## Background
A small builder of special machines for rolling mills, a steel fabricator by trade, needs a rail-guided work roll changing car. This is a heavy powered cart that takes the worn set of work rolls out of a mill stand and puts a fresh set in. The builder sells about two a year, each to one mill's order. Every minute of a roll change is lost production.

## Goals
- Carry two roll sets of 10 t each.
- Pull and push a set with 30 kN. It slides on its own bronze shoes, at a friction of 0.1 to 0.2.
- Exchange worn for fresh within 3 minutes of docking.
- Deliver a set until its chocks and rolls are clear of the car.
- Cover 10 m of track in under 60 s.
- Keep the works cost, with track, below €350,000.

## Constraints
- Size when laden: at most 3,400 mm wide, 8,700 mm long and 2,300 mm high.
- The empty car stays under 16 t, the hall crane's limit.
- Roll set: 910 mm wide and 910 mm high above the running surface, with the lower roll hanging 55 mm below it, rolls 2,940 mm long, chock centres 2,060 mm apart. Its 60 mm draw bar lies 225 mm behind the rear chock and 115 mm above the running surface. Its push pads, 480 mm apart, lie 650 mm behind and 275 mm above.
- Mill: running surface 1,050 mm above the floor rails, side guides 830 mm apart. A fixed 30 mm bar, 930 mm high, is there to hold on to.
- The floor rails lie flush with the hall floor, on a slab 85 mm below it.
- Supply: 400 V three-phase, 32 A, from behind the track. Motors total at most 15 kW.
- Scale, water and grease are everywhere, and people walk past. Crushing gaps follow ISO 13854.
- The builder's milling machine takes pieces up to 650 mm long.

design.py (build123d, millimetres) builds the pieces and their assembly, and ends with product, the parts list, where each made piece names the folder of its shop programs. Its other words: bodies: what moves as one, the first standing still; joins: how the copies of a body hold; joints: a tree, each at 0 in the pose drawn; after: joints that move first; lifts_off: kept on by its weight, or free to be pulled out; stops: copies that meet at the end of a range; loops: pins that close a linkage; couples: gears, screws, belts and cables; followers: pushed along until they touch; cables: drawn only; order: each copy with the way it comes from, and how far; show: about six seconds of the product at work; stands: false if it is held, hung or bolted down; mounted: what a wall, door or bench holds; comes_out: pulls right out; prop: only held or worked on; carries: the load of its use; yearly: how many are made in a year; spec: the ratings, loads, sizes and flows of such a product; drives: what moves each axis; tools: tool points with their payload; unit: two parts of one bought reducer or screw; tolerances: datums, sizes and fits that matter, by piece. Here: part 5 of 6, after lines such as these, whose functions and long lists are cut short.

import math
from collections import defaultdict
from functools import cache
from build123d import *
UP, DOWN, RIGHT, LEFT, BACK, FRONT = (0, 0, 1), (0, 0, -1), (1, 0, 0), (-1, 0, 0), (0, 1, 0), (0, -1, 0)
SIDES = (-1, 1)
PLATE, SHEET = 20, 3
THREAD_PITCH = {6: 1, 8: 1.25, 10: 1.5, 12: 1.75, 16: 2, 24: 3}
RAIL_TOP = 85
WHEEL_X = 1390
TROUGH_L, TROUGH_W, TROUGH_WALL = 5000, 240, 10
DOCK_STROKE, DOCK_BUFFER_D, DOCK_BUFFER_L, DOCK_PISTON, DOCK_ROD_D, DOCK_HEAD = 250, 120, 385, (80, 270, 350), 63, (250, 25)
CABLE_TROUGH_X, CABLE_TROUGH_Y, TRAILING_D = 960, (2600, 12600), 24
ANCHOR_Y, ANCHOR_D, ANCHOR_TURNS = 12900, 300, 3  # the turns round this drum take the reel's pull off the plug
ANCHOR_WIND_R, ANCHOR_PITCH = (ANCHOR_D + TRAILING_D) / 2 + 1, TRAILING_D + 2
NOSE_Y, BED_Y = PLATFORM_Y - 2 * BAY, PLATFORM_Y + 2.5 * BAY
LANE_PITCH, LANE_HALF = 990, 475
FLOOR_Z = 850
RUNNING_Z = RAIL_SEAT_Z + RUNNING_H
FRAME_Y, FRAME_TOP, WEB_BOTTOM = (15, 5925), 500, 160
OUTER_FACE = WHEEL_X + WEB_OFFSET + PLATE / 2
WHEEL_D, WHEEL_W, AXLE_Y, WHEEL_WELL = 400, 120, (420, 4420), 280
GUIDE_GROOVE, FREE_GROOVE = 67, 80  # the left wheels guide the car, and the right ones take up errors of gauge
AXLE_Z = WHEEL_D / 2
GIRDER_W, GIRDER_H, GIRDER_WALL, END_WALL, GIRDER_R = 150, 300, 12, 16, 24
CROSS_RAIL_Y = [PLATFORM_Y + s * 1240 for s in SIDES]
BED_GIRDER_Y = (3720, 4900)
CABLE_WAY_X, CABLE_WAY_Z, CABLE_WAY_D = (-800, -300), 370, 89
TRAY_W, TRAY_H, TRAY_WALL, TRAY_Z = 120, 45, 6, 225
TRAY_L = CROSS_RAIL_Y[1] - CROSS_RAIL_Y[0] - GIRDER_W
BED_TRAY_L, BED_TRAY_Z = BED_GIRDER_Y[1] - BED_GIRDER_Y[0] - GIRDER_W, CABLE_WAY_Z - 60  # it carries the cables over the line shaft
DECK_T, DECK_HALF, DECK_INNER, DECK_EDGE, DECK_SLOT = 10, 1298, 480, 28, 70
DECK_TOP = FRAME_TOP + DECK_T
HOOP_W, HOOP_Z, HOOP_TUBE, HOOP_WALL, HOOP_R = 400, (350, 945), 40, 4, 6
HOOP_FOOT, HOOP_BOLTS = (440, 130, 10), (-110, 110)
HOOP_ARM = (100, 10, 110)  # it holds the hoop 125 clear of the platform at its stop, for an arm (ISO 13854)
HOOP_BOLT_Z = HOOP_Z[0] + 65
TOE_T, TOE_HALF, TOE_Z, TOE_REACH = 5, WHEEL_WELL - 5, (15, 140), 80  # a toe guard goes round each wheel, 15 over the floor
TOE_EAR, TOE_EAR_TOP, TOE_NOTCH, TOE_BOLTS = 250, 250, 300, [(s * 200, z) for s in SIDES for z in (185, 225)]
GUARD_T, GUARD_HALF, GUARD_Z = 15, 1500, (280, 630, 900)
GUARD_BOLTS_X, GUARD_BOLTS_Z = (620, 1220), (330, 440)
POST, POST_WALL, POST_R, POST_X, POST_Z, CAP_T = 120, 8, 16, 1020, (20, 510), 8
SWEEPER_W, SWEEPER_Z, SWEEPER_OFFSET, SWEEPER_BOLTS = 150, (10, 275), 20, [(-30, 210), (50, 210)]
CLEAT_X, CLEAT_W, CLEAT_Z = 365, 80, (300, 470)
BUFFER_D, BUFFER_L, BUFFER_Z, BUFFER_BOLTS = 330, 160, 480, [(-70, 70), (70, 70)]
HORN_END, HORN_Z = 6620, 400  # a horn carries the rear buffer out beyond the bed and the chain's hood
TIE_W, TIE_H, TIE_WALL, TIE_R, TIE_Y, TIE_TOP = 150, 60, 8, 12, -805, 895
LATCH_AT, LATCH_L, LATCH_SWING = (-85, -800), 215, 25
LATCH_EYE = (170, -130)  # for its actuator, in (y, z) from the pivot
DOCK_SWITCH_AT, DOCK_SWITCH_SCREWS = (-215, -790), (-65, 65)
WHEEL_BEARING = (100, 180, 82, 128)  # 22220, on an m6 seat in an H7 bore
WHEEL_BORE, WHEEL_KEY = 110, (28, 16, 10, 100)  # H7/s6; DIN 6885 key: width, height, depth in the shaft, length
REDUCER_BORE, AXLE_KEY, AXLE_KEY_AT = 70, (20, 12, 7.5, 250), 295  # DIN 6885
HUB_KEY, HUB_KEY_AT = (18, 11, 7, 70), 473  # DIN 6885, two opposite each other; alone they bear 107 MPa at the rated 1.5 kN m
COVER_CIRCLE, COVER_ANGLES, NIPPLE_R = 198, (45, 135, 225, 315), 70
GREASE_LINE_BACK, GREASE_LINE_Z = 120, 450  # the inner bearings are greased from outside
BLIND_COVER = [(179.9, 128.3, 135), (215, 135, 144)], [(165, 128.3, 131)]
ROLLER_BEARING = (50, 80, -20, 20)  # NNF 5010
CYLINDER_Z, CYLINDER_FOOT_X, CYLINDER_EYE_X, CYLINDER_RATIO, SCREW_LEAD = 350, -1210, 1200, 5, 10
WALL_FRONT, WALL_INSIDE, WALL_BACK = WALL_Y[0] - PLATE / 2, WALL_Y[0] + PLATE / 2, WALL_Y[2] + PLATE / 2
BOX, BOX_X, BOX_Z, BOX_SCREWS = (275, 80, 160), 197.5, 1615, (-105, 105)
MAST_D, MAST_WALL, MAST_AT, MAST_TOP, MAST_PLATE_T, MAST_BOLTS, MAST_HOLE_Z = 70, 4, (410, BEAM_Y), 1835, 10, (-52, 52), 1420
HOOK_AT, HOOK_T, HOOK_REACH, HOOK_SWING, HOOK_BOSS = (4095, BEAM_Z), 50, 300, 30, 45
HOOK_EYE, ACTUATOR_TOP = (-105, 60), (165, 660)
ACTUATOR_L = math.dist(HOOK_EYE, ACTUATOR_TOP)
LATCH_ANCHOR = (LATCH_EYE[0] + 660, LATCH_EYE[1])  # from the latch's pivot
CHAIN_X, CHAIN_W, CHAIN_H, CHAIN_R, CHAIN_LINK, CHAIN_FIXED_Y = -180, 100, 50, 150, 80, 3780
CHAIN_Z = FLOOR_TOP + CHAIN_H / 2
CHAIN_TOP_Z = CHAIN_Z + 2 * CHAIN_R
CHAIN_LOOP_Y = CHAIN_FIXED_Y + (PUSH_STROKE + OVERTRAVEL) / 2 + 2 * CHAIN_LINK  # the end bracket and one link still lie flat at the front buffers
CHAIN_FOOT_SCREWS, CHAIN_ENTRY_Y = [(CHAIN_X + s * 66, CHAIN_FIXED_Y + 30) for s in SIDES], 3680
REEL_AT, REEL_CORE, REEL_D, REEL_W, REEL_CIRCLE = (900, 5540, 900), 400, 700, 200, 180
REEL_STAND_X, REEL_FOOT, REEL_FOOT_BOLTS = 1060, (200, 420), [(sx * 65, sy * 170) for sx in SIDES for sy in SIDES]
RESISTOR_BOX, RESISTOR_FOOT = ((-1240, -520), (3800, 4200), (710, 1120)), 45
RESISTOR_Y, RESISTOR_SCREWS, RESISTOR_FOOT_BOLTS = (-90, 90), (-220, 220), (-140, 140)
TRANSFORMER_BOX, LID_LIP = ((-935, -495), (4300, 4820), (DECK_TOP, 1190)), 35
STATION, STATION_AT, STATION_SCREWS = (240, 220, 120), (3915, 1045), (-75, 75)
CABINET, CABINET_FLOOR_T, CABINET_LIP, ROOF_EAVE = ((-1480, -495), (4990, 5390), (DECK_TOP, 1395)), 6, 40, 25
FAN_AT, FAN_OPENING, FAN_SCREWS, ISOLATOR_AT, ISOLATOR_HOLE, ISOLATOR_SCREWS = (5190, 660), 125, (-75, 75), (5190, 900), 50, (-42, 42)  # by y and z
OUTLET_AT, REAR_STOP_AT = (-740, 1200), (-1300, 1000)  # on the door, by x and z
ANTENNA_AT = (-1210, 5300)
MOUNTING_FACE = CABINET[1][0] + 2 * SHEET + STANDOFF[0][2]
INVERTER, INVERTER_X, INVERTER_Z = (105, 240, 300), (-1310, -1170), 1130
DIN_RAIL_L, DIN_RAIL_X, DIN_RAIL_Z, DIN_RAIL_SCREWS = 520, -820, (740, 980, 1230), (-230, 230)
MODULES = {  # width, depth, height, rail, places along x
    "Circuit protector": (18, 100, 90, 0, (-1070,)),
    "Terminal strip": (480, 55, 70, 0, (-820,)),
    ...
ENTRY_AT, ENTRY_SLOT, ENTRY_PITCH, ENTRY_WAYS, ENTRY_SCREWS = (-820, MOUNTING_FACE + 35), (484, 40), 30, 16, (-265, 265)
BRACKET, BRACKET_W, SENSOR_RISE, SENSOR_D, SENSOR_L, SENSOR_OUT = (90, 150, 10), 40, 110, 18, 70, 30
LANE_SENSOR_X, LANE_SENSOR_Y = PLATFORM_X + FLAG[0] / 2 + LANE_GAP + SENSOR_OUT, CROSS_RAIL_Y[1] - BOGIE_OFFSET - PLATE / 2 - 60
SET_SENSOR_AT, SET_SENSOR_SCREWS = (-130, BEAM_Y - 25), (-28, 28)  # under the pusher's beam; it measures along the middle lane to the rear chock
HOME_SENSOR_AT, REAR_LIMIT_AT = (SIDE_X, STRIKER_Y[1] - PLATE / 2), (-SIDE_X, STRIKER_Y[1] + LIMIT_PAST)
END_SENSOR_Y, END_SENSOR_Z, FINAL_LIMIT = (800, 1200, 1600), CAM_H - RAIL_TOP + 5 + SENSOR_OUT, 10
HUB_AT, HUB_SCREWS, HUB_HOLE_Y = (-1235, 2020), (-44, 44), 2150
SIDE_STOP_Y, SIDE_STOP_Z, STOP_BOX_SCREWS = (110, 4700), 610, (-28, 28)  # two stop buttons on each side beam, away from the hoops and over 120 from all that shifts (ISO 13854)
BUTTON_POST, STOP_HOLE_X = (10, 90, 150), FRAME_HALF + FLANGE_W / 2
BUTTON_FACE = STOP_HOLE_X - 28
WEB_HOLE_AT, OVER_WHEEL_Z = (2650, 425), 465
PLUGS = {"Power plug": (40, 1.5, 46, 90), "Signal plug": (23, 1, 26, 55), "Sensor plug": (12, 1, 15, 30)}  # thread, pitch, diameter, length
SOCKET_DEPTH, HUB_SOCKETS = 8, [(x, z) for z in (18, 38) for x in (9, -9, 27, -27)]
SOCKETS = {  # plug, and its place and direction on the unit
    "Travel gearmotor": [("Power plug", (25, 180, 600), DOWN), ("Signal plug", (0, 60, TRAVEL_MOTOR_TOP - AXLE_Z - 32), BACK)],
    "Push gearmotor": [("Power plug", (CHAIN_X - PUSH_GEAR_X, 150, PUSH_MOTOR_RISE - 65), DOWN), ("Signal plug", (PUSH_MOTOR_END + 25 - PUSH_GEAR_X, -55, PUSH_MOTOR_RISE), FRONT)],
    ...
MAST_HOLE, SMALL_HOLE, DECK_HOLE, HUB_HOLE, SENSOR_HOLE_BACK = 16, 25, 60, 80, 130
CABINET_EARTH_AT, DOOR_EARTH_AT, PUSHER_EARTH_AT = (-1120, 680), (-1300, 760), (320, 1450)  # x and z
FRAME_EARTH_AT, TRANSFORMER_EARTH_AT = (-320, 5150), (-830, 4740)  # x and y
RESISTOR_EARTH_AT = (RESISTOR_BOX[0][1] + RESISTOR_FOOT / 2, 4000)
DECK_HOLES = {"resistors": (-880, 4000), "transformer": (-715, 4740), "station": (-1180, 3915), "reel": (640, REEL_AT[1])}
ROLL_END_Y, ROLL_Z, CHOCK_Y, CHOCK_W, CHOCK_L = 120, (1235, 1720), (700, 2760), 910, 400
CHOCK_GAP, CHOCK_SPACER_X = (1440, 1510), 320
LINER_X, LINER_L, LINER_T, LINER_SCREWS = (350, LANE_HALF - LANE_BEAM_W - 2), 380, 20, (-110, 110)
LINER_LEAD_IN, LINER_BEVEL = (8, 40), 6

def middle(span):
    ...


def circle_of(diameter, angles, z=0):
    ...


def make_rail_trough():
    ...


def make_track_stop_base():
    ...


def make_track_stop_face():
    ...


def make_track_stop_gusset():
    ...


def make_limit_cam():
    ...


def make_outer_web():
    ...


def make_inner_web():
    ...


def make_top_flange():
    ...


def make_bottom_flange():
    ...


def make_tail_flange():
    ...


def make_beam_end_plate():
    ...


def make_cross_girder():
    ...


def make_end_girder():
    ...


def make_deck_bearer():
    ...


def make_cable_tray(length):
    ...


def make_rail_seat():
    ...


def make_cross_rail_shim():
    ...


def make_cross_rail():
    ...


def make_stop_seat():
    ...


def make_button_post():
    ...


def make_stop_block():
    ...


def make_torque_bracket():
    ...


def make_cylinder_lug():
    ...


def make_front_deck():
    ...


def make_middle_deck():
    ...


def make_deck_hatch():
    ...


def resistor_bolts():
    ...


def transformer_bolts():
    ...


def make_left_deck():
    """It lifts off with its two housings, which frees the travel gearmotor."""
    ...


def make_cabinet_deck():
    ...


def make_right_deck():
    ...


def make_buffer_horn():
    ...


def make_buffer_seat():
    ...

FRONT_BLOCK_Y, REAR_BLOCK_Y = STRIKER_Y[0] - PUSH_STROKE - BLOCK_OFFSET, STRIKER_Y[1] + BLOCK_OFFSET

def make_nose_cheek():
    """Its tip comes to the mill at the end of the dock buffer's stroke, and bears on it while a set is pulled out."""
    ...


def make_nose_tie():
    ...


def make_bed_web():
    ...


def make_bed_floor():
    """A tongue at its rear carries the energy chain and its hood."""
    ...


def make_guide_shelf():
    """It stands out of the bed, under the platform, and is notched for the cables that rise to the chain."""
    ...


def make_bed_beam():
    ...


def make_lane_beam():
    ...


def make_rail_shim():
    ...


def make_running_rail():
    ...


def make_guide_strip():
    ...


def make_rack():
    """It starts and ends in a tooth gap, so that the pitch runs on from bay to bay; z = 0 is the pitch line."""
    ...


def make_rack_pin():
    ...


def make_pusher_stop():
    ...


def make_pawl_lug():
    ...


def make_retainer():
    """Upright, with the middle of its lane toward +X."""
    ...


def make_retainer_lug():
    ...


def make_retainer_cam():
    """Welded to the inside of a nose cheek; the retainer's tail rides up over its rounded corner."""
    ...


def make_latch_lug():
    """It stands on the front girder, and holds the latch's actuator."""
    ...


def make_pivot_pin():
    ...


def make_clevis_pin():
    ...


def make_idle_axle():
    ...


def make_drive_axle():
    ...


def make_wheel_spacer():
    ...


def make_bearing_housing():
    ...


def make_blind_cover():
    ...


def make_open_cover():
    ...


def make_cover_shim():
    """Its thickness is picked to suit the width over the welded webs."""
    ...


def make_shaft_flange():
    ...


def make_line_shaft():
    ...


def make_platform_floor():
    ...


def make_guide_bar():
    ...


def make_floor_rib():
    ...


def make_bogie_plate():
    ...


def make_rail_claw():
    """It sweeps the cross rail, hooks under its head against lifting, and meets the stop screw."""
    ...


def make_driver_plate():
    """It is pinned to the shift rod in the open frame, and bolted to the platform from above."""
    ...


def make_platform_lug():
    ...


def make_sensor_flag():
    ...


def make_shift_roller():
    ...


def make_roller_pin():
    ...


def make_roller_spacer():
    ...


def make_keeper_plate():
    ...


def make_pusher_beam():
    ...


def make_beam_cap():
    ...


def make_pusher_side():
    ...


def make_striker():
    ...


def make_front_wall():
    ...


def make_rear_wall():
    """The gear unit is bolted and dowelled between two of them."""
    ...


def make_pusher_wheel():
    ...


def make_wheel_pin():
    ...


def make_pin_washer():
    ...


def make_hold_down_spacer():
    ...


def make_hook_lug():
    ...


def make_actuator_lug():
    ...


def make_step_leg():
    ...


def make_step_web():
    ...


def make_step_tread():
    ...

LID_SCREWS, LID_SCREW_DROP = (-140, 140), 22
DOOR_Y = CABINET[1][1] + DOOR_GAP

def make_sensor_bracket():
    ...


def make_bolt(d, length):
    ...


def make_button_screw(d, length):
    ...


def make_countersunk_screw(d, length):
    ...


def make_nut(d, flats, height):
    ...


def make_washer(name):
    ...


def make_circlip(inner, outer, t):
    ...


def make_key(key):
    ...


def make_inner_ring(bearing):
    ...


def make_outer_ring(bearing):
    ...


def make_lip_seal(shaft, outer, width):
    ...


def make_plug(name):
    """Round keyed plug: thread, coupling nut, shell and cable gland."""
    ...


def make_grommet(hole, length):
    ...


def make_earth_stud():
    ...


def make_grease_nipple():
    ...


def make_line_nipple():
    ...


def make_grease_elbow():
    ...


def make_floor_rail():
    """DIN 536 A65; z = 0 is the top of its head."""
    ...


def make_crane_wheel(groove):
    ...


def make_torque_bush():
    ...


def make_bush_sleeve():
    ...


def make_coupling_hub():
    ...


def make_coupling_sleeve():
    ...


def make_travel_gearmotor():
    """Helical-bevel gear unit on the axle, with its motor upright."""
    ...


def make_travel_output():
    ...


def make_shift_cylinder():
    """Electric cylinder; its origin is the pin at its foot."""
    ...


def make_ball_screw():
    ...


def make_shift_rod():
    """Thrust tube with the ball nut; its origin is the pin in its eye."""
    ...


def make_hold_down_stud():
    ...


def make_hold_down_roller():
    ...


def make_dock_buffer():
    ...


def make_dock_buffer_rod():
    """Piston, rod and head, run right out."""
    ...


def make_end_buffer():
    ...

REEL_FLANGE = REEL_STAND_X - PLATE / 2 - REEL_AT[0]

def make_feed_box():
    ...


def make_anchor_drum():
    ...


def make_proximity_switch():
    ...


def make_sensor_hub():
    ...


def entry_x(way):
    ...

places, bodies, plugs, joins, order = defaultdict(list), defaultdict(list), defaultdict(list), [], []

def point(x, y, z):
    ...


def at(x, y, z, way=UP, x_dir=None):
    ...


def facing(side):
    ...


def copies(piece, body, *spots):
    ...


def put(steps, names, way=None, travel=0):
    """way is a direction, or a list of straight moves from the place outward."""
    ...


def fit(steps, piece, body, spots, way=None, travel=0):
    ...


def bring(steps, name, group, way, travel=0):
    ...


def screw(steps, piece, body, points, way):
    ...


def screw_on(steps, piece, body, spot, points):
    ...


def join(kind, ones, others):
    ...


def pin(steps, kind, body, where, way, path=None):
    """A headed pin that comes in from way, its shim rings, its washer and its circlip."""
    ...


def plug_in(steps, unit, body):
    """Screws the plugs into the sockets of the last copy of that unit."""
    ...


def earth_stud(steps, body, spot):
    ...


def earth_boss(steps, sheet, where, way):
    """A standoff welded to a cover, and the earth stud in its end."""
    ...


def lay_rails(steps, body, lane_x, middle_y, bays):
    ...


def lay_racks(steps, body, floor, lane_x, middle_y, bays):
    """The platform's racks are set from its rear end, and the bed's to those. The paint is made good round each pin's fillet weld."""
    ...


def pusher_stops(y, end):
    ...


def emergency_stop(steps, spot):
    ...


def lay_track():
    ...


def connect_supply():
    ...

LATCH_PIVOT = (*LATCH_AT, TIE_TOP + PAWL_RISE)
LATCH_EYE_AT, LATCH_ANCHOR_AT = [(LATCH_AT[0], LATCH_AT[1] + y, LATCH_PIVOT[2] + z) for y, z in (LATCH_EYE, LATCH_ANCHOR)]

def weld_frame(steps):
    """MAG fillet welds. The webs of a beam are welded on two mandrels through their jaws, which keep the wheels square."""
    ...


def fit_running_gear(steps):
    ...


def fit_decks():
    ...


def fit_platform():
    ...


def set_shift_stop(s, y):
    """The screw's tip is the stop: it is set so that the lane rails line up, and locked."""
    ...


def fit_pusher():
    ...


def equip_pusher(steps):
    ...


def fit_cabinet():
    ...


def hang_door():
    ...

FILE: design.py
def fit_housings():
    steps, (xs, ys, zs) = [], RESISTOR_BOX
    hood = fit(steps, "Resistor hood", "car", [at(middle(xs), middle(ys), zs[1])])
    for s, x in zip(SIDES, xs):
        join("weld", hood, fit(steps, "Resistor end", "car", [at(x, middle(ys), DECK_TOP, UP, facing(s))], facing(s), 20))
    station = at(xs[0] - SHEET, *STATION_AT, LEFT, BACK)
    put(steps, copies("Control station", "car", station) + copies("Station stop button", "car", station * Pos(65, 0, STATION[0])), LEFT, 50)
    screw(steps, "Thread lock screw M8x16", "car", [(xs[0], STATION_AT[0] + dy, STATION_AT[1]) for dy in STATION_SCREWS], RIGHT)
    fit(steps, "Braking resistor", "car", [at(middle(xs), middle(ys) + y, zs[1] - SHEET) for y in RESISTOR_Y], DOWN, 650)
    screw(steps, "Thread lock screw M8x16", "car", [(middle(xs) + x, middle(ys) + y, zs[1]) for x in RESISTOR_SCREWS for y in RESISTOR_Y], UP)
    bring(order, "resistor housing", steps, UP, 1000)
    for x, y in resistor_bolts():
        screw(order, "Thread lock bolt M10x16", "car", [(x, y, DECK_TOP + SHEET)], UP)
    earth_stud(order, "car", at(*RESISTOR_EARTH_AT, DECK_TOP + SHEET, UP, BACK))
    xs, ys, zs = TRANSFORMER_BOX
    fit(order, "Transformer", "car", [at(middle(xs), middle(ys) - 40, DECK_TOP)], UP, 1000)
    screw(order, "Thread lock bolt M10x16", "car", [(x, y, DECK_TOP + 5) for x, y in transformer_bolts()], UP)
    earth_stud(order, "car", at(*TRANSFORMER_EARTH_AT, DECK_TOP))
    lid = []
    earth_boss(lid, fit(lid, "Transformer lid", "car", [at(middle(xs), middle(ys), zs[1])]), (*TRANSFORMER_EARTH_AT, zs[1] - SHEET), DOWN)
    bring(order, "transformer lid", lid, UP, 300)
    for s, y in zip(SIDES, ys):
        screw(order, "Nylon patch screw M6x12", "car", [(middle(xs) + x, y + s * SHEET, zs[1] - LID_SCREW_DROP) for x in LID_SCREWS], (0, s, 0))
    reel, spot = [], at(*REEL_AT, RIGHT, BACK)
    stand = fit(reel, "Reel stand", "car", [at(REEL_STAND_X, *REEL_AT[1:])])
    join("weld", stand, fit(reel, "Reel foot", "car", [at(REEL_STAND_X, REEL_AT[1], DECK_TOP)], DOWN, 20))
    bring(order, "reel stand", reel, UP, 600)
    screw(order, "Thread lock bolt M10x30", "car", [(REEL_STAND_X + dx, REEL_AT[1] + dy, DECK_TOP + PLATE) for dx, dy in REEL_FOOT_BOLTS], UP)
    put(order, copies("Reel hub", "car", spot) + copies("Reel drum", "reel", spot), [[-15, 0, 0], [0, 0, 900]])
    screw_on(order, "Thread lock bolt M12x40", "car", spot, circle_of(REEL_CIRCLE, COVER_ANGLES, REEL_FLANGE + PLATE))


def fit_guards():
    front = FRAME_Y[0] - GUARD_T
    for s in SIDES:
        steps, side = [], "left" if s < 0 else "right"
        post = fit(steps, "Support post", "car", [at(s * POST_X, front - POST / 2, POST_Z[0] + CAP_T)])
        join("weld", post, fit(steps, "Post cap", "car", [at(s * POST_X, front - POST / 2, POST_Z[0])], DOWN, 20))
        join("weld", post, fit(steps, "Post cap", "car", [at(s * POST_X, front - POST / 2, POST_Z[1] - CAP_T)], UP, 20))
        join("weld", post, fit(steps, "Corner guard", "car", [at(0, front + GUARD_T / 2, 0, UP, facing(s))], BACK, 20))
        bring(order, side + " guard", steps, FRONT, 1200)
        screw(order, "Thread lock guard bolt M16x35", "car", [(s * x, front, z) for x in GUARD_BOLTS_X for z in GUARD_BOLTS_Z], FRONT)
        fit(order, "Toe guard", "car", [at(s * WHEEL_X, y, 0, UP, facing(s)) for y in AXLE_Y], facing(s), 250)
        screw(order, "Thread lock bolt M10x20", "car", [(s * (OUTER_FACE + TOE_T), y + dy, z) for y in AXLE_Y for dy, z in TOE_BOLTS], facing(s))
        for y in SIDE_STOP_Y:
            emergency_stop(order, at(s * BUTTON_FACE, y, SIDE_STOP_Z, facing(s), BACK))
        for y in CROSS_RAIL_Y:
            steps, x = [], s * (OUTER_FACE + HOOP_FOOT[2] + HOOP_ARM[0] + HOOP_TUBE / 2)
            foot = fit(steps, "Hoop foot", "car", [at(s * (OUTER_FACE + HOOP_FOOT[2] / 2), y, HOOP_BOLT_Z)])
            arms = fit(steps, "Hoop arm", "car", [at(s * (OUTER_FACE + HOOP_FOOT[2] + HOOP_ARM[0] / 2), y + k * (HOOP_W - HOOP_TUBE) / 2, HOOP_BOLT_Z) for k in SIDES], facing(s), 20)
            legs = fit(steps, "Hoop leg", "car", [at(x, y + k * (HOOP_W - HOOP_TUBE) / 2, HOOP_Z[0], UP, (0, k, 0)) for k in SIDES], facing(s), 20)
            join("weld", foot, arms)
            for arm, leg in zip(arms, legs):
                join("weld", [arm], [leg])
            join("weld", legs, fit(steps, "Hoop bar", "car", [at(x, y, HOOP_Z[1] - HOOP_TUBE / 2, UP, BACK)], UP, 50))
            bring(order, f"hoop {len(places['Hoop bar'])}", steps, facing(s), 150)
            screw(order, "Thread lock bolt M12x30", "car", [(s * (OUTER_FACE + HOOP_FOOT[2]), y + dy, HOOP_BOLT_Z) for dy in HOOP_BOLTS], facing(s))
    steps = []
    fit(steps, "Buffer panel", "car", [at(0, front + GUARD_T / 2, 0)])
    fit(steps, "Buffer", "car", [at(0, front, BUFFER_Z, FRONT, RIGHT)], FRONT, 20)
    screw(steps, "Thread lock bolt M16x35", "car", [(x, FRAME_Y[0], BUFFER_Z + z) for x, z in BUFFER_BOLTS], BACK)
    bring(order, "front buffer", steps, FRONT, 1200)
    fit(order, "Panel cleat", "car", [at(s * CLEAT_X, front - PLATE / 2, 0) for s in SIDES], FRONT, 200)
    screw(order, "Thread lock guard bolt M16x55", "car", [(s * CLEAT_X, front - PLATE, z) for s in SIDES for z in GUARD_BOLTS_Z], FRONT)
    fit(order, "Buffer", "car", [at(0, HORN_END, HORN_Z, BACK, LEFT)], BACK, 20)
    screw(order, "Thread lock bolt M16x35", "car", [(x, HORN_END - PLATE, HORN_Z + z) for x, z in BUFFER_BOLTS], FRONT)
    for end, y in zip(SIDES, FRAME_Y):
        way, face = (0, end, 0), y + end * GUARD_T
        fit(order, "Rail sweeper", "car", [at(s * WHEEL_X, y + end * GUARD_T / 2, 0, UP, facing(s)) for s in SIDES], way, 200)
        screw(order, "Thread lock bolt M16x35", "car", [(s * (WHEEL_X + x), face, z) for s in SIDES for x, z in SWEEPER_BOLTS], way)


def fit_latch():
    fit(order, "Dock latch", "dock latch", [at(*LATCH_PIVOT, UP, BACK)], UP, 300)
    pin(order, "Pivot pin", "car", LATCH_PIVOT, RIGHT)
    actuator = copies("Latch actuator", "latch actuator", at(*LATCH_ANCHOR_AT, BACK, UP)) + copies("Latch rod", "latch rod", at(*LATCH_EYE_AT, BACK, RIGHT))
    put(order, actuator, UP, 400)
    pin(order, "Pivot pin", "car", LATCH_ANCHOR_AT, RIGHT)
    pin(order, "Pivot pin", "latch rod", LATCH_EYE_AT, RIGHT)
    plug_in(order, "Latch actuator", "latch actuator")
    fit(order, "Dock switch", "car", [at(*DOCK_SWITCH_AT, TIE_TOP)], UP, 300)
    screw(order, "Nylon patch screw M6x12", "car", [(DOCK_SWITCH_AT[0] + dx, DOCK_SWITCH_AT[1], TIE_TOP + 5) for dx in DOCK_SWITCH_SCREWS], UP)
    plug_in(order, "Dock switch", "car")


def load_roll_set():
    stack, pairs = [], []
    for piece, z in zip(("Bottom chock", "Top chock"), ROLL_Z):
        steps = []
        roll = fit(steps, "Work roll", "roll set", [at(LANE_PITCH, ROLL_END_Y, z, BACK)])
        chocks = [name for end, y in zip(SIDES, CHOCK_Y) for name in fit(steps, piece, "roll set", [at(LANE_PITCH, y, z, UP, facing(-end))], (0, end, 0), 800)]
        join("press", roll, chocks)
        if piece == "Bottom chock":
            shoes = [(LANE_PITCH + s * middle(LINER_X), y, s) for y in CHOCK_Y for s in SIDES]
            fit(steps, "Chock liner", "roll set", [at(x, y, RUNNING_Z, UP, facing(s)) for x, y, s in shoes], DOWN, 100)
            screw(steps, "Countersunk screw M12x35", "roll set", [(x, y + dy, RUNNING_Z + LINER_BEVEL) for x, y, _ in shoes for dy in LINER_SCREWS], DOWN)
        pairs.append((steps, chocks))
    (stack, lower), (upper_steps, upper) = pairs
    join("weld", lower[1:], fit(stack, "Draw yoke", "roll set", [at(LANE_PITCH, CHOCK_Y[1] + CHOCK_L / 2, 0)], BACK, 150))
    for end, y, below, above in zip(SIDES, CHOCK_Y, lower, upper):
        spacers = fit(stack, "Chock spacer", "roll set", [at(LANE_PITCH + s * CHOCK_SPACER_X, y + end * 120, CHOCK_GAP[0]) for s in SIDES], UP, 40)
        join("press", [below], spacers)
        join("rests", [above], spacers)
    bring(stack, "top roll", upper_steps, UP, 100)
    bring(order, "roll set", stack, UP, 1200)


MOUNTED = lay_track()
undercarriage = []
weld_frame(undercarriage)
fit_running_gear(undercarriage)
bring(order, "undercarriage", undercarriage, UP, 800)
fit_decks()
fit_platform()
for stop_side in SIDES:
    for rail_y in CROSS_RAIL_Y:
        set_shift_stop(stop_side, rail_y)
lay_racks(order, "car", "Bed floor-1", 0, BED_Y, 2)
pusher_stops(FRONT_BLOCK_Y, -1)
lay_rails(order, "car", 0, NOSE_Y, 1)
lay_rails(order, "car", 0, BED_Y, 2)
fit_pusher()
fit_cabinet()
hang_door()
fit_housings()
equip_pusher(order)
fit_guards()
fit_latch()
connect_supply()
load_roll_set()


# Supply rails
#   400 V 3-phase, 32 A: floor feed box, anchor drum, trailing cable, reel slip ring, main switch and main breaker; for the drives, two main contactors in series
#   400 V, 10 A from a branch breaker each: power supply (ahead of the contactors); transformer, and shift inverter with both reversing contactors (behind them)
#   230 V, 6 A from the transformer: brake rectifiers, through the inverters' brake outputs; so every brake closes when the contactors drop
#   24 V, 10 A from the power supply: controller, safety relay, speed monitor, radio, contactor coils and circuit protector
#   24 V, 1 A from a channel of the circuit protector each: sensor hub; home switch, rear limit, control station and the encoders on the frame; the pusher's sensors; fan and beacon
# Loads
#   travel motor 11 A, with its brake: inverter 1, cable 4 x 4 + 2 x 1.5; its safety encoder: speed monitor and inverter 1, cable 4 x 2 x 0.25; braking resistor 1
#   push motor 15 A, with its brake: inverter 2, cable 4 x 6 + 2 x 1.5 in the energy chain; its encoder: left terminal box, control cable in the chain; braking resistor 2
#   shift motor 3.5 A, with its brake and encoder: shift inverter, which creeps onto the stop screws; hybrid cable 4 x 1 + 2 x 0.75 + 3 x 2 x 0.14
#   hook actuator 0.8 A, with its end switches, and the beacon: reversing contactor 1 and controller, right terminal box, cable 12 x 1 in the chain
#   latch actuator 0.8 A: reversing contactor 2; its end switches: safety relay; cable 12 x 1
#   three travel switches, two lane switches, dock switch and the pusher's front limit: safety relay through the sensor hub, cable 17 x 0.25; home switch and rear limit: safety relay
#   thermal switches of both braking resistors, in series: safety relay; each resistor has a cable 3 x 1.5 + 2 x 0.5
#   set sensor: safety relay through the left terminal box and the control cable in the chain
#   six stop buttons in series (four on the side beams, door and control station), and the radio's stop output, which also opens when the signal is lost: safety relay
# Every input of the safety relay has two channels, and it passes their states on to the controller. A stop, a pusher limit or a hot braking resistor drops both main contactors and the torque of all three inverters
# Travel, the same at both ends:
#   first switch on the cam: the controller slows to 30 mm/s within 280
#   middle switch on the cam: above 50 mm/s the speed monitor makes a stop, in which the laden car runs 200 of the 410 that are left
#   all three on the cam: final limit. After 1 s the relay takes the torque off, and the speed monitor then allows only the way out
# The lane is "clear" with the pusher on its home switch, and the set sensor reading either a parked set (1210 +-25) or nothing up to the nose's tip (5220). The relay frees
#   the shift, by its safe torque off input: lane clear, and only while its button on the station or radio is held, since the gap at the stop screws closes
#   the push, likewise: dock switch on its tag, latch shut, a lane switch made and the shift's torque off, so that its brake (63 kN) locks the platform against the stop screws
#   the latch's opening, by the coil of its contactor: lane clear
#   the travel, by its safe torque off input: lane clear, a lane switch made and the latch open
# Earth: a stud each on frame, cabinet, door, resistor housing, transformer housing, its lid and the pusher

def cable(d, *route, finish="black rubber"):
    """route: the name of a body, then the corners that lie on it. Each corner is bent at four diameters."""
    stops, body = [], "car"
    for item in route:
        if isinstance(item, str):
            body = item
        else:
            stops.append((body, Vector(point(*item))))
    ways = [(b - a).normalized() for (_, a), (_, b) in zip(stops, stops[1:])]
    through = [(*stops[0], ways[0])]
    for (body, corner), before, after in zip(stops[1:], ways, ways[1:]):
        cut = 4 * d * math.tan(math.radians(before.get_angle(after)) / 2)
        through += [(body, corner - before * cut, before), (body, corner + after * cut, after)] if cut > 0.5 else [(body, corner, after)]
    through.append((*stops[-1], ways[-1]))
    return {"d": d, "finish": finish, "through": [[body, [round(v, 1) for v in p], [round(v, 3) for v in way]] for body, p, way in through]}


def from_cabinet(way, x, z):
    """From the terminal strip, down through the cable entry, to the cable way in the rear girder."""
    top, y = (entry_x(way), ENTRY_AT[1], DIN_RAIL_Z[0] - MODULES["Terminal strip"][2] / 2), ENTRY_AT[1]
    return [top, (top[0], y, z), (x, y, z)] if abs(x - top[0]) > 200 else [top, (top[0], y, FRAME_TOP - 45), (x, y, z)]

def through_chain(way, x, z, lane):
    rise = [(x, BED_GIRDER_Y[0] + 450, z), (x, BED_GIRDER_Y[0] + 370, FRAME_TOP), (lane, BED_GIRDER_Y[0] + 250, 650), (lane, CHAIN_ENTRY_Y, 650), (lane, CHAIN_ENTRY_Y, CHAIN_Z), (lane, CHAIN_FIXED_Y + 100, CHAIN_Z)]
    corner_r = CHAIN_R / math.cos(math.radians(15))
    loop = [(lane, CHAIN_LOOP_Y + corner_r * math.sin(math.radians(a)), CHAIN_Z + CHAIN_R - corner_r * math.cos(math.radians(a))) for a in range(15, 180, 30)]
    return [*from_cabinet(way, x, z), *rise, *loop, "pusher", (lane, WALL_BACK + 60, CHAIN_TOP_Z)]


def into(unit, k, run):
    """The straight end of a cable behind a plug."""
    back = plugs[unit][k]
    return [tuple(p.origin - Vector(0, 0, RAIL_TOP)) for p in (back.offset(run), back)]


def from_hub(k):
    """The upper row drops behind the lower one."""
    corner, plug = into("Sensor hub", k, HUB_HOLE_Y + HUB_SOCKETS[k][1] - 28 - plugs["Sensor hub"][k].origin.Y)
    return [plug, corner, (*corner[:2], 330 + HUB_SOCKETS[k][1]), (corner[0], 2380 + 12 * k, 330 + HUB_SOCKETS[k][1])]


def along_tray(x, y, z):
    """Down from y into the tray, which passes under the shift cylinder."""
    return [(x, y, z), (x, 2250, TRAY_Z + 15), (x, 1500, TRAY_Z + 15)]


def to_nose(x, y, z, dz=0):
    return [*along_tray(x, y, z), (x, 1000, TRAY_Z + 15), (x, 800, CABLE_WAY_Z + dz), (x, 350, CABLE_WAY_Z + dz)]


def from_stop(s, k, dx=0):
    """From the underside of a side button, down into the beam, and along it over the wheel."""
    x, y, past = s * (STOP_HOLE_X + dx), SIDE_STOP_Y[k], AXLE_Y[k] - SIDES[k] * 300
    return [(x, y, SIDE_STOP_Z - 36), (x, y, OVER_WHEEL_Z), (x, past, OVER_WHEEL_Z)]


def terminal(name, k, side, dx=0):
    """A wire's end on the top or bottom of a unit in the cabinet, and its way out to the front."""
    if name == "Inverter":
        x, y = INVERTER_X[k] + dx, MOUNTING_FACE + 160
        return [(x, y, INVERTER_Z - INVERTER[2] / 2), (x, y, 860 + dx), (DIN_RAIL_X - DIN_RAIL_L / 2, y, 860 + dx)]
    _, _, h, row, xs = MODULES[name]
    x, z = xs[k] + dx, DIN_RAIL_Z[row] + side * h / 2
    return [(x, MOUNTING_FACE + 30, z), (x, MOUNTING_FACE + 30, z + side * 30), (x, MOUNTING_FACE + 160, z + side * 30)]


def on_wall(y, z, dz=0):
    return [(CABINET[0][0] + 60, y, z + dz), (CABINET[0][0] + 110, y, z + dz), (CABINET[0][0] + 160, MOUNTING_FACE + 160, 820 + dz)]


def on_door(x, z, dz=0):
    """With a loop toward the hinges."""
    return [(x, DOOR_Y + SHEET, z + dz), (x, DOOR_Y - 60, z + dz), (CABINET[0][0] + 50, DOOR_Y - 90, z - 120 + dz), (CABINET[0][0] + 160, MOUNTING_FACE + 190, 800 + dz)]


def lug_of(k, run):
    """The cable lug of an earth stud, and a point so far off its face."""
    return [tuple((places["Earth stud"][k] * Pos(20, 0, z)).position - Vector(0, 0, RAIL_TOP)) for z in (3, run)]


def grease_line(s, y):
    x, z = s * (WHEEL_X - BLIND_COVER[0][-1][2] - 7), AXLE_Z + NIPPLE_R + 20
    return cable(6, (x, y, z), (x, y, z + 80), *[(across, y - GREASE_LINE_BACK, GREASE_LINE_Z) for across in (x, s * (OUTER_FACE - PLATE - 10))], finish="white plastic")


def wire(d, one, other, finish="black plastic"):
    return cable(d, *one, *other[::-1], finish=finish)


STRIP, BLUE, EARTH = "Terminal strip", "blue plastic", "green and yellow plastic"
SMALL_DRIVERS = (("Shift inverter", 0), ("Reversing contactor", 0), ("Reversing contactor", 1))
SENSOR_RUN = SENSOR_HOLE_BACK - SENSOR_L + SENSOR_OUT - PLUGS["Sensor plug"][3]
REEL_WIND_R = REEL_CORE / 2 + 21
REEL_WIND = [(REEL_AT[0] + 60 - 0.075 * a, REEL_AT[1] + REEL_WIND_R * math.sin(math.radians(-a)), REEL_AT[2] + REEL_WIND_R * math.cos(math.radians(-a))) for a in range(-15, 1800, 30)]
REEL_INLET = (REEL_AT[0] - 80, REEL_AT[1] - 60, REEL_AT[2] + REEL_CORE / 2 - 8)
FLOOR_CABLE_Z, WAY_Z = TROUGH_WALL + ANCHOR_PITCH / 2 - RAIL_TOP, CABLE_WAY_Z
ANCHOR_WIND = [(CABLE_TROUGH_X + x - ANCHOR_WIND_R, ANCHOR_Y + y, FLOOR_CABLE_Z + ANCHOR_PITCH * k / 12) for k, (x, y, _) in enumerate(circle_of(2 * ANCHOR_WIND_R / math.cos(math.radians(15)), range(15, 360 * ANCHOR_TURNS, 30)))]
cables = [
    cable(TRAILING_D, "track", *into("Feed box", 0, 150)[::-1], (CABLE_TROUGH_X, ANCHOR_Y + 350, ANCHOR_WIND[-1][2]), *ANCHOR_WIND[::-1], (CABLE_TROUGH_X, ANCHOR_Y - 150, FLOOR_CABLE_Z), "car",
          (CABLE_TROUGH_X, FRAME_Y[1] + 700, FLOOR_CABLE_Z), (CABLE_TROUGH_X, FRAME_Y[1] + 250, 500), (CABLE_TROUGH_X, REEL_AT[1] + 330, REEL_AT[2] + 140), *REEL_WIND, REEL_INLET),
    cable(TRAILING_D, (*DECK_HOLES["reel"], REEL_AT[2] - 110), (*DECK_HOLES["reel"], 330), (entry_x(0), REEL_AT[1], 330), *from_cabinet(0, 0, 330)[1::-1]),
    cable(16, *from_cabinet(3, -828, WAY_Z + 8), (-828, 4760, WAY_Z + 8), (-828, 4670, WAY_Z + 25), (-1070, 4670, WAY_Z + 25), (-1070, 4670, 560), *into("Travel gearmotor", 0, 60), finish="orange rubber"),
    cable(8, *from_cabinet(4, -812, WAY_Z + 30), (-812, 4680, WAY_Z + 30), (-900, 4680, WAY_Z + 50), (-1000, 4680, WAY_Z + 50), (-1000, 4680, 1000), *into("Travel gearmotor", 1, 145), finish="grey rubber"),
    *[cable(10, *from_cabinet(way, x, z), (x, 4200, z), (x, 4100 + s * 12, 430), (-800, 4100 + s * 12, 430), (-880, 4000 + s * 12, 430), (-880, 4000 + s * 12, 780), (-880, 4000 + s * 90, 880),
            (-880, 4000 + s * 90, RESISTOR_BOX[2][1] - SHEET - 150)) for way, x, z, s in ((5, -282, WAY_Z + 2, -1), (2, -300, WAY_Z + 10, 1))],
    cable(10, *from_cabinet(6, -333, WAY_Z - 12), (-333, 4050, WAY_Z - 12), (-333, DECK_HOLES["station"][1], 400), (*DECK_HOLES["station"], 400), (*DECK_HOLES["station"], STATION_AT[1]),
          (RESISTOR_BOX[0][0] - SHEET, *STATION_AT)),
    cable(10, *from_cabinet(7, -775, WAY_Z + 5), (-775, 4740, WAY_Z + 5), (*DECK_HOLES["transformer"], 440), (*DECK_HOLES["transformer"], DECK_TOP + 278), (DECK_HOLES["transformer"][0], 4565, DECK_TOP + 278)),
    cable(18, *through_chain(8, -322, WAY_Z + 8, CHAIN_X), *into("Push gearmotor", 0, plugs["Push gearmotor"][0].origin.Z - RAIL_TOP - CHAIN_TOP_Z), finish="orange rubber"),
    cable(12, *through_chain(9, -302, WAY_Z + 30, CHAIN_X - 22), (CHAIN_X - 22, 4430, CHAIN_TOP_Z), (-BOX_X, 4430, BOX_Z), (-BOX_X, WALL_FRONT, BOX_Z)),
    cable(10, *through_chain(10, -280, WAY_Z + 18, CHAIN_X + 22), (CHAIN_X + 22, 4400, CHAIN_TOP_Z), (CHAIN_X + 22, 4400, 1560), (BOX_X, 4460, 1560), (BOX_X, 4460, BOX_Z + 80), (BOX_X, 4400, BOX_Z),
          (BOX_X, WALL_FRONT, BOX_Z)),
    cable(12, *from_cabinet(11, -315, WAY_Z - 22), (-315, 2500, WAY_Z - 22), *into("Shift cylinder", 0, 225)),
    cable(10, *from_cabinet(12, -296, WAY_Z - 32), (-296, 2470, WAY_Z - 32), (HUB_AT[0] + HUB_SOCKETS[0][0], 2470, WAY_Z - 45), *from_hub(0)[::-1]),
    cable(10, *from_cabinet(13, -297, WAY_Z - 8), *to_nose(-297, 2450, WAY_Z - 8, -15), "latch actuator", *into("Latch actuator", 0, 70)),
    cable(7, *from_cabinet(1, -275, WAY_Z - 12), (-275, WEB_HOLE_AT[0] + 4, WAY_Z - 12), *[(x, WEB_HOLE_AT[0] + 4, WEB_HOLE_AT[1]) for x in (-1150, -WHEEL_X)], *from_stop(-1, 1, -5)[::-1], finish="yellow rubber"),
    *[cable(7, *from_stop(s, 1, 5), *from_stop(s, 0, 5)[::-1], finish="yellow rubber") for s in SIDES],
    cable(7, *from_stop(-1, 1), *[(s * (WHEEL_X - 20), WEB_HOLE_AT[0] - 4, WEB_HOLE_AT[1]) for s in SIDES], *from_stop(1, 1, -5)[::-1], finish="yellow rubber"),
    *[cable(5, *from_cabinet(way, where[0], z)[:2], (*where, z), *into(unit, k, 60))
      for way, where, z, unit, k in ((14, HOME_SENSOR_AT, 440, "Proximity switch", 2), (15, REAR_LIMIT_AT, 455, "Limit switch", 4))],
    *[cable(5, *from_hub(way), (HUB_AT[0] + s * 9, 2560 - s * 15, 380), *[(s * (LANE_SENSOR_X + SENSOR_HOLE_BACK), y, 380) for y in (2560 - s * 15, LANE_SENSOR_Y)], *into("Proximity switch", k, SENSOR_RUN))
      for k, (way, s) in enumerate(zip((5, 4), SIDES))],
    *[cable(5, *from_hub(way), *along_tray(x, 2380 + 12 * way, 352)[:2], (x, y + 150, TRAY_Z + 15), (x, y, 340), *into("Limit switch", k, 120))
      for k, (way, x, y) in enumerate(zip((1, 2, 3), (-335, -267, -256), END_SENSOR_Y))],
    cable(5, *from_hub(7), *to_nose(-280, 2464, 352, 10), (-280, 150, 690), (-280, -400, 690), *into("Dock switch", 0, 65)),
    cable(5, *from_hub(6), *to_nose(-315, 2452, 352, 10), (-315, 150, 690), *into("Limit switch", 3, 120)),
    cable(5, "pusher", *into("Set sensor", 0, 55)[::-1], (SET_SENSOR_AT[0], 4315, BOX_Z - BOX[2] / 2 + 3)),
    cable(8, "pusher", *into("Push gearmotor", 1, 40)[::-1], (-400, 4500, 1570), (-400, 4295, 1570), (3 - BOX_X - BOX[0] / 2, 4295, 1570), finish="grey rubber"),
    cable(7, "pusher", (290, 4295, BOX_Z - BOX[2] / 2 + 3), (290, 4295, 1490), (290, MAST_AT[1], MAST_HOLE_Z), (*MAST_AT, MAST_HOLE_Z), (*MAST_AT, MAST_TOP)),
    cable(8, "pusher", (130, 4295, BOX_Z + BOX[2] / 2 - 3), (130, 4295, 1770), (190, 4240, 1790), "actuator", *into("Hook actuator", 0, 70)),
    cable(4, "pusher", (BOX_X + 7, WALL_FRONT, BOX_Z), (BOX_X + 7, 4380, BOX_Z), (PUSHER_EARTH_AT[0], 4380, 1520), (PUSHER_EARTH_AT[0], WALL_INSIDE + 4, PUSHER_EARTH_AT[1] + 20), finish=EARTH),
    wire(6, terminal(STRIP, 0, 1, -200), on_wall(*ISOLATOR_AT, -4)),
    wire(6, on_wall(*ISOLATOR_AT, 4), terminal("Main breaker", 0, -1)),
    wire(6, terminal("Main breaker", 0, 1), terminal("Main contactor", 0, 1)),
    wire(6, terminal("Main contactor", 0, -1), terminal("Main contactor", 1, -1)),
    *[wire(6, terminal("Main contactor", 1, 1, 8 * k), terminal("Inverter", k, -1, 30)) for k in (0, 1)],
    *[wire(6, terminal("Inverter", k, -1), terminal(STRIP, 0, 1, -90 + 60 * k), "orange plastic") for k in (0, 1)],
    wire(4, terminal("Main breaker", 0, 1, 9), terminal("Branch breaker", 0, 1)),
    wire(4, terminal("Branch breaker", 0, -1), terminal("Power supply", 0, -1)),
    *[wire(4, terminal("Main contactor", 1, 1, -8 * k), terminal("Branch breaker", k, 1)) for k in (1, 2)],
    wire(4, terminal("Branch breaker", 1, -1), terminal(STRIP, 0, 1, 10)),
    *[wire(4, terminal("Branch breaker", 2, -1, 10 * k), terminal(*unit, 1)) for k, unit in enumerate(SMALL_DRIVERS)],
    *[wire(4, terminal(*unit, -1), terminal(STRIP, 0, 1, 130 + 35 * k), "orange plastic") for k, unit in enumerate(SMALL_DRIVERS)],
    *[wire(3, terminal("Power supply", 0, 1, 10 * k), terminal(name, 0, 1), BLUE) for k, name in enumerate(("Controller", "Safety relay", "Speed monitor", "Radio receiver"))],
    wire(3, terminal("Power supply", 0, -1, 20), terminal("Circuit protector", 0, 1), BLUE),
    wire(3, terminal("Circuit protector", 0, -1), terminal(STRIP, 0, 1, -115), BLUE),
    *[wire(3, terminal("Safety relay", 0, -1, 8 * k - 16), terminal("Main contactor", k, 1, 20), BLUE) for k in (0, 1)],
    wire(3, terminal("Safety relay", 0, -1, 12), terminal(STRIP, 0, 1, 90), BLUE),
    wire(3, terminal("Safety relay", 0, -1, 2), terminal("Controller", 0, -1, 60), BLUE),
    *[wire(3, terminal("Safety relay", 0, -1, 8 * k - 30), terminal("Inverter", k, -1, -42), BLUE) for k in (0, 1)],
    wire(3, terminal("Safety relay", 0, -1, 20), terminal("Shift inverter", 0, 1, -20), BLUE),
    wire(3, terminal("Safety relay", 0, -1, 38), terminal("Reversing contactor", 1, 1, -15), BLUE),
    wire(3, terminal("Speed monitor", 0, -1, -6), terminal("Safety relay", 0, -1, 48), BLUE),
    wire(5, terminal("Speed monitor", 0, -1, 6), terminal(STRIP, 0, 1, 110), BLUE),
    wire(5, terminal("Speed monitor", 0, 1, 7), terminal("Inverter", 0, -1, 15), BLUE),
    wire(3, terminal("Radio receiver", 0, -1, -20), terminal("Safety relay", 0, -1, 28), BLUE),
    wire(3, terminal("Radio receiver", 0, -1), terminal("Controller", 0, -1, 80), BLUE),
    wire(5, terminal("Radio receiver", 0, 1, -30), [(*ANTENNA_AT, CABINET[2][1] - dz) for dz in (14, 70)]),
    *[wire(4, terminal("Controller", 0, -1, 15 * k - 80), terminal("Inverter", k, -1, -30), BLUE) for k in (0, 1)],
    *[wire(3, terminal("Controller", 0, -1, 15 * k), terminal(*unit, 1, 15), BLUE) for k, unit in enumerate(SMALL_DRIVERS)],
    wire(5, terminal("Controller", 0, -1, 40), terminal(STRIP, 0, 1, 50), BLUE),
    *[wire(3, terminal(STRIP, 0, 1, -170 + 5 * s), on_door(*REAR_STOP_AT, 4 * s), BLUE) for s in SIDES],
    *[wire(3, terminal(STRIP, 0, 1, -140 + 5 * s), [(CABINET[0][0] + x, FAN_AT[0], FAN_AT[1] + 4 * s) for x in (45, 120)], BLUE) for s in SIDES],
    wire(5, [(x + 7, y, z) for x, y, z in from_cabinet(15, HOME_SENSOR_AT[0], 425)[:2]], lug_of(0, FLOOR_Z - 425), EARTH),
    wire(5, terminal(STRIP, 0, 1, -212), lug_of(2, 160), EARTH),
    wire(4, terminal(STRIP, 0, 1, -186), lug_of(3, 80), EARTH),
    wire(4, [(-865, 4090, RESISTOR_BOX[2][1] - SHEET - 150), (-865, 4090, 880), (-700, 4020, DECK_TOP + 80)], lug_of(4, 77), EARTH),
    wire(4, [(-760, y, DECK_TOP + 278) for y in (4565, 4640)], lug_of(5, 80), EARTH),
    wire(4, [*lug_of(5, 200), (TRANSFORMER_EARTH_AT[0] + 20, TRANSFORMER_EARTH_AT[1] - 250, 950)], lug_of(6, 100), EARTH),
    *[grease_line(s, y) for s in SIDES for y in AXLE_Y],
]

TEAL, ORANGE, RED, GREY, DARK = "#16817a paint", "#f58a14 paint", "#d2142c paint", "#b9b9b0 paint", "#33382f paint"
BRIGHT, BLACKENED, ZINC, CHOCK = "steel", "blackened steel", "zinc steel", "#4f4c30 paint"
S355, S235, DC01, GALVANISED = "structural steel S355", "mild steel S235", "steel DC01", "galvanised steel DX51D"
C45, CRMO, WEAR, BRONZE = "steel C45", "alloy steel 42CrMo4", "wear steel 450 HB", "phosphor bronze"


def made(folder, material, finish, **more):
    return {"folder": folder, "material": material, "finish": finish, **more}


def bought(name, kg, finish=BRIGHT, material="steel", **more):
    return {"bought": name, "grams": round(1000 * kg), "finish": finish, "material": material, **more}


def thread(d, start, end, male=False, pitch=None):
    return {"male": male, "d": d, "pitch": pitch or THREAD_PITCH[d], "from": list(start), "to": list(end)}


def tapped(d, points, depth):
    return [thread(d, p, (*p[:2], p[2] + depth)) for p in points]


def socket_threads(unit):
    return [thread(PLUGS[plug][0], where, Vector(where) - Vector(way) * SOCKET_DEPTH, pitch=PLUGS[plug][1]) for plug, where, way in SOCKETS[unit]]


def hinge(name, on, where, axis, **more):
    return {"name": name, "type": "hinge", "on": on, "moves": name, "at": point(*where), "axis": axis, **more}


TRAVEL_UNIT = "helical-bevel gear motor 3100 N m, 5.5 kW 400 V, 90:1, brake 28 N m, sine-cosine safety encoder"
PUSH_UNIT = "parallel-shaft gear motor 2250 N m, 7.5 kW 400 V, 47.5:1, brake 100 N m, multi-turn absolute encoder"
SHIFT_UNIT = f"electric cylinder, ball screw 63 x {SCREW_LEAD}, stroke 1000, motor 1.5 kW 400 V, gearbox {CYLINDER_RATIO}:1, brake 20 N m, encoder"
HOOK_UNIT = "linear actuator 2.5 kN, 30 mm/s, 0.25 kW 400 V, self-locking worm gearbox, stroke 100, end switches and potentiometer"
LATCH_UNIT = "linear actuator 2.5 kN, 30 mm/s, 0.25 kW 400 V, self-locking worm gearbox, stroke 100, positively opening end switches"
COUPLING_UNIT, BUSH_UNIT = "half gear coupling 5600 N m, bore 65 H7 with two keyways, takes 1 degree", "rubber-metal bush 24 x 64 x 60"
REEL_UNIT, BEACON_UNIT, HOLD_DOWN_UNIT = "spring cable reel with slip ring 5 x 40 A", "flashing beacon 24 V 10 W", "track roller KR 80 PP"
STOP_UNIT, STATION_UNIT = "emergency stop button in a box, two channels", "control station with six push buttons and emergency stop button"
DOCK_UNIT = f"hydraulic buffer, bore {DOCK_PISTON[0]}, stroke {DOCK_STROKE}, 20 kJ, with a gas spring of 2 kN that returns it"
CHAIN_UNIT = "steel energy chain 100 x 50, bend radius 150, with end brackets"
HOOK_STROKE = ACTUATOR_L - (Vector(*ACTUATOR_TOP) - Vector(*HOOK_EYE).rotate(Axis.Z, -HOOK_SWING)).length
LATCH_STROKE = (Vector(*LATCH_ANCHOR) - Vector(*LATCH_EYE).rotate(Axis.Z, -LATCH_SWING)).length - math.dist(LATCH_ANCHOR, LATCH_EYE)
HAND_OVER = 1300


def placed(piece, name):
    return [place * piece for place in places[name]]


if __name__ == "__main__":
    assembly = Compound(children=[
        *placed(make_rail_trough(), "Rail trough"),  # Rail trough
        *placed(make_floor_rail(), "Floor rail"),  # Floor rail
        *placed(make_track_stop_base(), "Track stop base"),  # Track stop base
        *placed(make_track_stop_face(), "Track stop face"),  # Track stop face
        *placed(make_track_stop_gusset(), "Track stop gusset"),  # Track stop gusset
        *placed(make_dock_buffer(), "Dock buffer"),  # Dock buffer
        *placed(make_dock_buffer_rod(), "Dock buffer rod"),  # Dock buffer rod
        *placed(make_limit_cam(), "Limit cam"),  # Limit cam
        *placed(make_anchor_drum(), "Anchor drum"),  # Anchor drum
        *placed(make_feed_box(), "Feed box"),  # Feed box
        *placed(make_end_girder(), "End girder"),  # End girder
        *placed(make_cross_girder(), "Cross girder"),  # Cross girder
        *placed(make_deck_bearer(), "Deck bearer"),  # Deck bearer
        *placed(make_top_flange(), "Top flange"),  # Top flange
        *placed(make_inner_web(), "Inner web"),  # Inner web
        *placed(make_outer_web(), "Outer web"),  # Outer web
        *placed(make_bottom_flange(), "Bottom flange"),  # Bottom flange
        *placed(make_tail_flange(), "Tail flange"),  # Tail flange
        *placed(make_beam_end_plate(), "Beam end plate"),  # Beam end plate
        *placed(make_stop_seat(), "Stop seat"),  # Stop seat
        *placed(make_button_post(), "Button post"),  # Button post
        *placed(make_buffer_horn(), "Buffer horn"),  # Buffer horn
        *placed(make_buffer_seat(), "Buffer seat"),  # Buffer seat
        *placed(make_cylinder_lug(), "Cylinder lug"),  # Cylinder lug
        *placed(make_step_leg(), "Step leg"),  # Step leg
        *placed(make_step_web(), "Step web"),  # Step web
        *placed(make_step_tread(), "Step tread"),  # Step tread
        *placed(make_cable_tray(TRAY_L), "Cable tray"),  # Cable tray
        *placed(make_cable_tray(BED_TRAY_L), "Bed tray"),  # Bed tray
        *placed(make_latch_lug(), "Latch lug"),  # Latch lug
        *placed(make_torque_bracket(), "Torque bracket"),  # Torque bracket
        *placed(make_rail_seat(), "Rail seat"),  # Rail seat
        *placed(make_nose_cheek(), "Nose cheek"),  # Nose cheek
        *placed(make_nose_tie(), "Nose tie"),  # Nose tie
        *placed(make_pawl_lug(), "Pawl lug"),  # Pawl lug
        *placed(make_retainer_cam(), "Retainer cam"),  # Retainer cam
        *placed(make_bed_web(), "Bed web"),  # Bed web
        *placed(make_guide_shelf(), "Guide shelf"),  # Guide shelf
        *placed(make_bed_floor(), "Bed floor"),  # Bed floor
        *placed(make_bed_beam(), "Bed beam"),  # Bed beam
        *placed(make_idle_axle(), "Idle axle"),  # Idle axle
        *placed(make_crane_wheel(GUIDE_GROOVE), "Guide wheel"),  # Guide wheel
        *placed(make_wheel_spacer(), "Wheel spacer"),  # Wheel spacer
        *placed(make_bearing_housing(), "Bearing housing"),  # Bearing housing
        *placed(make_lip_seal(120, 150, 12), "Wheel seal"),  # Wheel seal
        *placed(make_inner_ring(WHEEL_BEARING), "Wheel bearing inner ring"),  # Wheel bearing inner ring
        *placed(make_outer_ring(WHEEL_BEARING), "Wheel bearing outer ring"),  # Wheel bearing outer ring
        *placed(make_cover_shim(), "Cover shim"),  # Cover shim
        *placed(make_blind_cover(), "Blind cover"),  # Blind cover
        *placed(make_bolt(8, 25), "Thread lock bolt M8x25"),  # Thread lock bolt M8x25
        *placed(make_grease_nipple(), "Grease nipple"),  # Grease nipple
        *placed(make_grease_elbow(), "Grease elbow"),  # Grease elbow
        *placed(make_bolt(16, 45), "Thread lock bolt M16x45"),  # Thread lock bolt M16x45
        *placed(make_line_nipple(), "Line nipple"),  # Line nipple
        *placed(make_crane_wheel(FREE_GROOVE), "Crane wheel"),  # Crane wheel
        *placed(make_line_shaft(), "Line shaft"),  # Line shaft
        *placed(make_drive_axle(), "Drive axle"),  # Drive axle
        *placed(make_key(WHEEL_KEY), "Wheel key"),  # Wheel key
        *placed(make_open_cover(), "Open cover"),  # Open cover
        *placed(make_lip_seal(90, 110, 10), "Cover seal"),  # Cover seal
        *placed(make_key(AXLE_KEY), "Axle key"),  # Axle key
        *placed(make_travel_gearmotor(), "Travel gearmotor"),  # Travel gearmotor
        *placed(make_travel_output(), "Travel output"),  # Travel output
        *placed(make_torque_bush(), "Torque bush"),  # Torque bush
        *placed(make_bush_sleeve(), "Bush sleeve"),  # Bush sleeve
        *placed(make_bolt(24, 90), "Thread lock bolt M24x90"),  # Thread lock bolt M24x90
        *placed(make_key(HUB_KEY), "Hub key"),  # Hub key
        *placed(make_coupling_hub(), "Coupling hub"),  # Coupling hub
        *placed(make_coupling_sleeve(), "Coupling sleeve"),  # Coupling sleeve
        *placed(make_shaft_flange(), "Shaft flange"),  # Shaft flange
        *placed(make_bolt(12, 40), "Thread lock bolt M12x40"),  # Thread lock bolt M12x40
        *placed(make_rack_pin(), "Rack pin"),  # Rack pin
        *placed(make_rail_shim(), "Rail shim"),  # Rail shim
        *placed(make_rack(), "Rack"),  # Rack
        *placed(make_washer("Washer M16"), "Washer M16"),  # Washer M16
        *placed(make_bolt(16, 55), "Thread lock bolt M16x55"),  # Thread lock bolt M16x55
        *placed(make_shift_cylinder(), "Shift cylinder"),  # Shift cylinder
        *placed(make_ball_screw(), "Ball screw"),  # Ball screw
        *placed(make_shift_rod(), "Shift rod"),  # Shift rod
        *placed(make_clevis_pin(), "Clevis pin"),  # Clevis pin
        *placed(make_washer("Shim rings 40"), "Shim rings 40"),  # Shim rings 40
        *placed(make_washer("Washer 40"), "Washer 40"),  # Washer 40
        *placed(make_circlip(37.5, 47, 1.75), "Circlip 40"),  # Circlip 40
        *placed(make_plug("Signal plug"), "Signal plug"),  # Signal plug
        *placed(make_sensor_bracket(), "Sensor bracket"),  # Sensor bracket
        *placed(make_bolt(10, 20), "Thread lock bolt M10x20"),  # Thread lock bolt M10x20
        *placed(make_proximity_switch(), "Proximity switch"),  # Proximity switch
        *placed(make_proximity_switch(), "Limit switch"),  # Limit switch
        *placed(make_nut(18, 24, 4), "Lock nut M18"),  # Lock nut M18
        *placed(make_plug("Sensor plug"), "Sensor plug"),  # Sensor plug
        *placed(make_hold_down_stud(), "Thrust stud"),  # Thrust stud
        *placed(make_hold_down_roller(), "Thrust roller"),  # Thrust roller
        *placed(make_grommet(CABLE_WAY_D, GIRDER_W + 5), "Grommet 89"),  # Grommet 89
        *placed(make_grommet(SMALL_HOLE, PLATE), "Grommet 25"),  # Grommet 25
        *placed(make_front_deck(), "Front deck"),  # Front deck
        *placed(make_middle_deck(), "Middle deck"),  # Middle deck
        *placed(make_deck_hatch(), "Deck hatch"),  # Deck hatch
        *placed(make_cabinet_deck(), "Cabinet deck"),  # Cabinet deck
        *placed(make_left_deck(), "Left deck"),  # Left deck
        *placed(make_right_deck(), "Right deck"),  # Right deck
        *placed(make_grommet(DECK_HOLE, DECK_T), "Grommet 60"),  # Grommet 60
        *placed(make_grommet(HUB_HOLE, PLATE), "Grommet 80"),  # Grommet 80
        *placed(make_earth_stud(), "Earth stud"),  # Earth stud
        *placed(make_plug("Power plug"), "Power plug"),  # Power plug
        *placed(make_button_screw(10, 20), "Thread lock screw M10x20"),  # Thread lock screw M10x20
        *placed(make_cross_rail_shim(), "Cross rail shim"),  # Cross rail shim
        *placed(make_cross_rail(), "Cross rail"),  # Cross rail
        *placed(make_countersunk_screw(12, 80), "Countersunk screw M12x80"),  # Countersunk screw M12x80
        *placed(make_stop_block(), "Stop block"),  # Stop block
        *placed(make_bolt(16, 130), "Bolt M16x130"),  # Bolt M16x130
        *placed(make_sensor_hub(), "Sensor hub"),  # Sensor hub
        *placed(make_button_screw(6, 12), "Nylon patch screw M6x12"),  # Nylon patch screw M6x12
        *placed(make_platform_floor(), "Platform floor"),  # Platform floor
        *placed(make_lane_beam(), "Lane beam"),  # Lane beam
        *placed(make_floor_rib(), "Floor rib"),  # Floor rib
        *placed(make_bogie_plate(), "Bogie plate"),  # Bogie plate
        *placed(make_driver_plate(), "Driver plate"),  # Driver plate
        *placed(make_platform_lug(), "Platform lug"),  # Platform lug
        *placed(make_retainer_lug(), "Retainer lug"),  # Retainer lug
        *placed(make_sensor_flag(), "Sensor flag"),  # Sensor flag
        *placed(make_shift_roller(), "Shift roller"),  # Shift roller
        *placed(make_inner_ring(ROLLER_BEARING), "Roller bearing inner ring"),  # Roller bearing inner ring
        *placed(make_outer_ring(ROLLER_BEARING), "Roller bearing outer ring"),  # Roller bearing outer ring
        *placed(make_circlip(72, 83.5, 2.5), "Circlip 80"),  # Circlip 80
        *placed(make_roller_spacer(), "Roller spacer"),  # Roller spacer
        *placed(make_roller_pin(), "Roller pin"),  # Roller pin
        *placed(make_keeper_plate(), "Keeper plate"),  # Keeper plate
        *placed(make_bolt(10, 25), "Thread lock bolt M10x25"),  # Thread lock bolt M10x25
        *placed(make_running_rail(), "Running rail"),  # Running rail
        *placed(make_guide_strip(), "Guide strip"),  # Guide strip
        *placed(make_countersunk_screw(16, 110), "Countersunk screw M16x110"),  # Countersunk screw M16x110
        *placed(make_retainer(), "Retainer"),  # Retainer
        *placed(make_guide_bar(), "Guide bar"),  # Guide bar
        *placed(make_pivot_pin(), "Pivot pin"),  # Pivot pin
        *placed(make_washer("Shim rings 20"), "Shim rings 20"),  # Shim rings 20
        *placed(make_washer("Washer 20"), "Washer 20"),  # Washer 20
        *placed(make_circlip(19, 25, 1.2), "Circlip 20"),  # Circlip 20
        *placed(make_rail_claw(), "Rail claw"),  # Rail claw
        *placed(make_bolt(10, 35), "Thread lock bolt M10x35"),  # Thread lock bolt M10x35
        *placed(make_nut(24, 36, 12), "Lock nut M24"),  # Lock nut M24
        *placed(make_bolt(24, 150), "Bolt M24x150"),  # Bolt M24x150
        *placed(make_pusher_stop(), "Pusher stop"),  # Pusher stop
        *placed(make_end_buffer(), "End buffer"),  # End buffer
        *placed(make_bolt(16, 90), "Bolt M16x90"),  # Bolt M16x90
        *placed(make_pusher_beam(), "Pusher beam"),  # Pusher beam
        *placed(make_beam_cap(), "Beam cap"),  # Beam cap
        *placed(make_pusher_side(), "Pusher side"),  # Pusher side
        *placed(make_striker(), "Striker"),  # Striker
        *placed(make_front_wall(), "Front wall"),  # Front wall
        *placed(make_rear_wall(), "Rear wall"),  # Rear wall
        *placed(make_hook_lug(), "Hook lug"),  # Hook lug
        *placed(make_actuator_lug(), "Actuator lug"),  # Actuator lug
        *placed(make_pusher_wheel(), "Pusher wheel"),  # Pusher wheel
        *placed(make_wheel_pin(), "Wheel pin"),  # Wheel pin
        *placed(make_circlip(47, 57, 2), "Circlip 50"),  # Circlip 50
        *placed(make_pin_washer(), "Pin washer"),  # Pin washer
        *placed(make_bolt(16, 30), "Thread lock bolt M16x30"),  # Thread lock bolt M16x30
        *placed(make_hold_down_spacer(), "Hold-down spacer"),  # Hold-down spacer
        *placed(make_hold_down_stud(), "Hold-down stud"),  # Hold-down stud
        *placed(make_hold_down_roller(), "Hold-down roller"),  # Hold-down roller
        *placed(make_nut(30, 46, 15), "Lock nut M30"),  # Lock nut M30
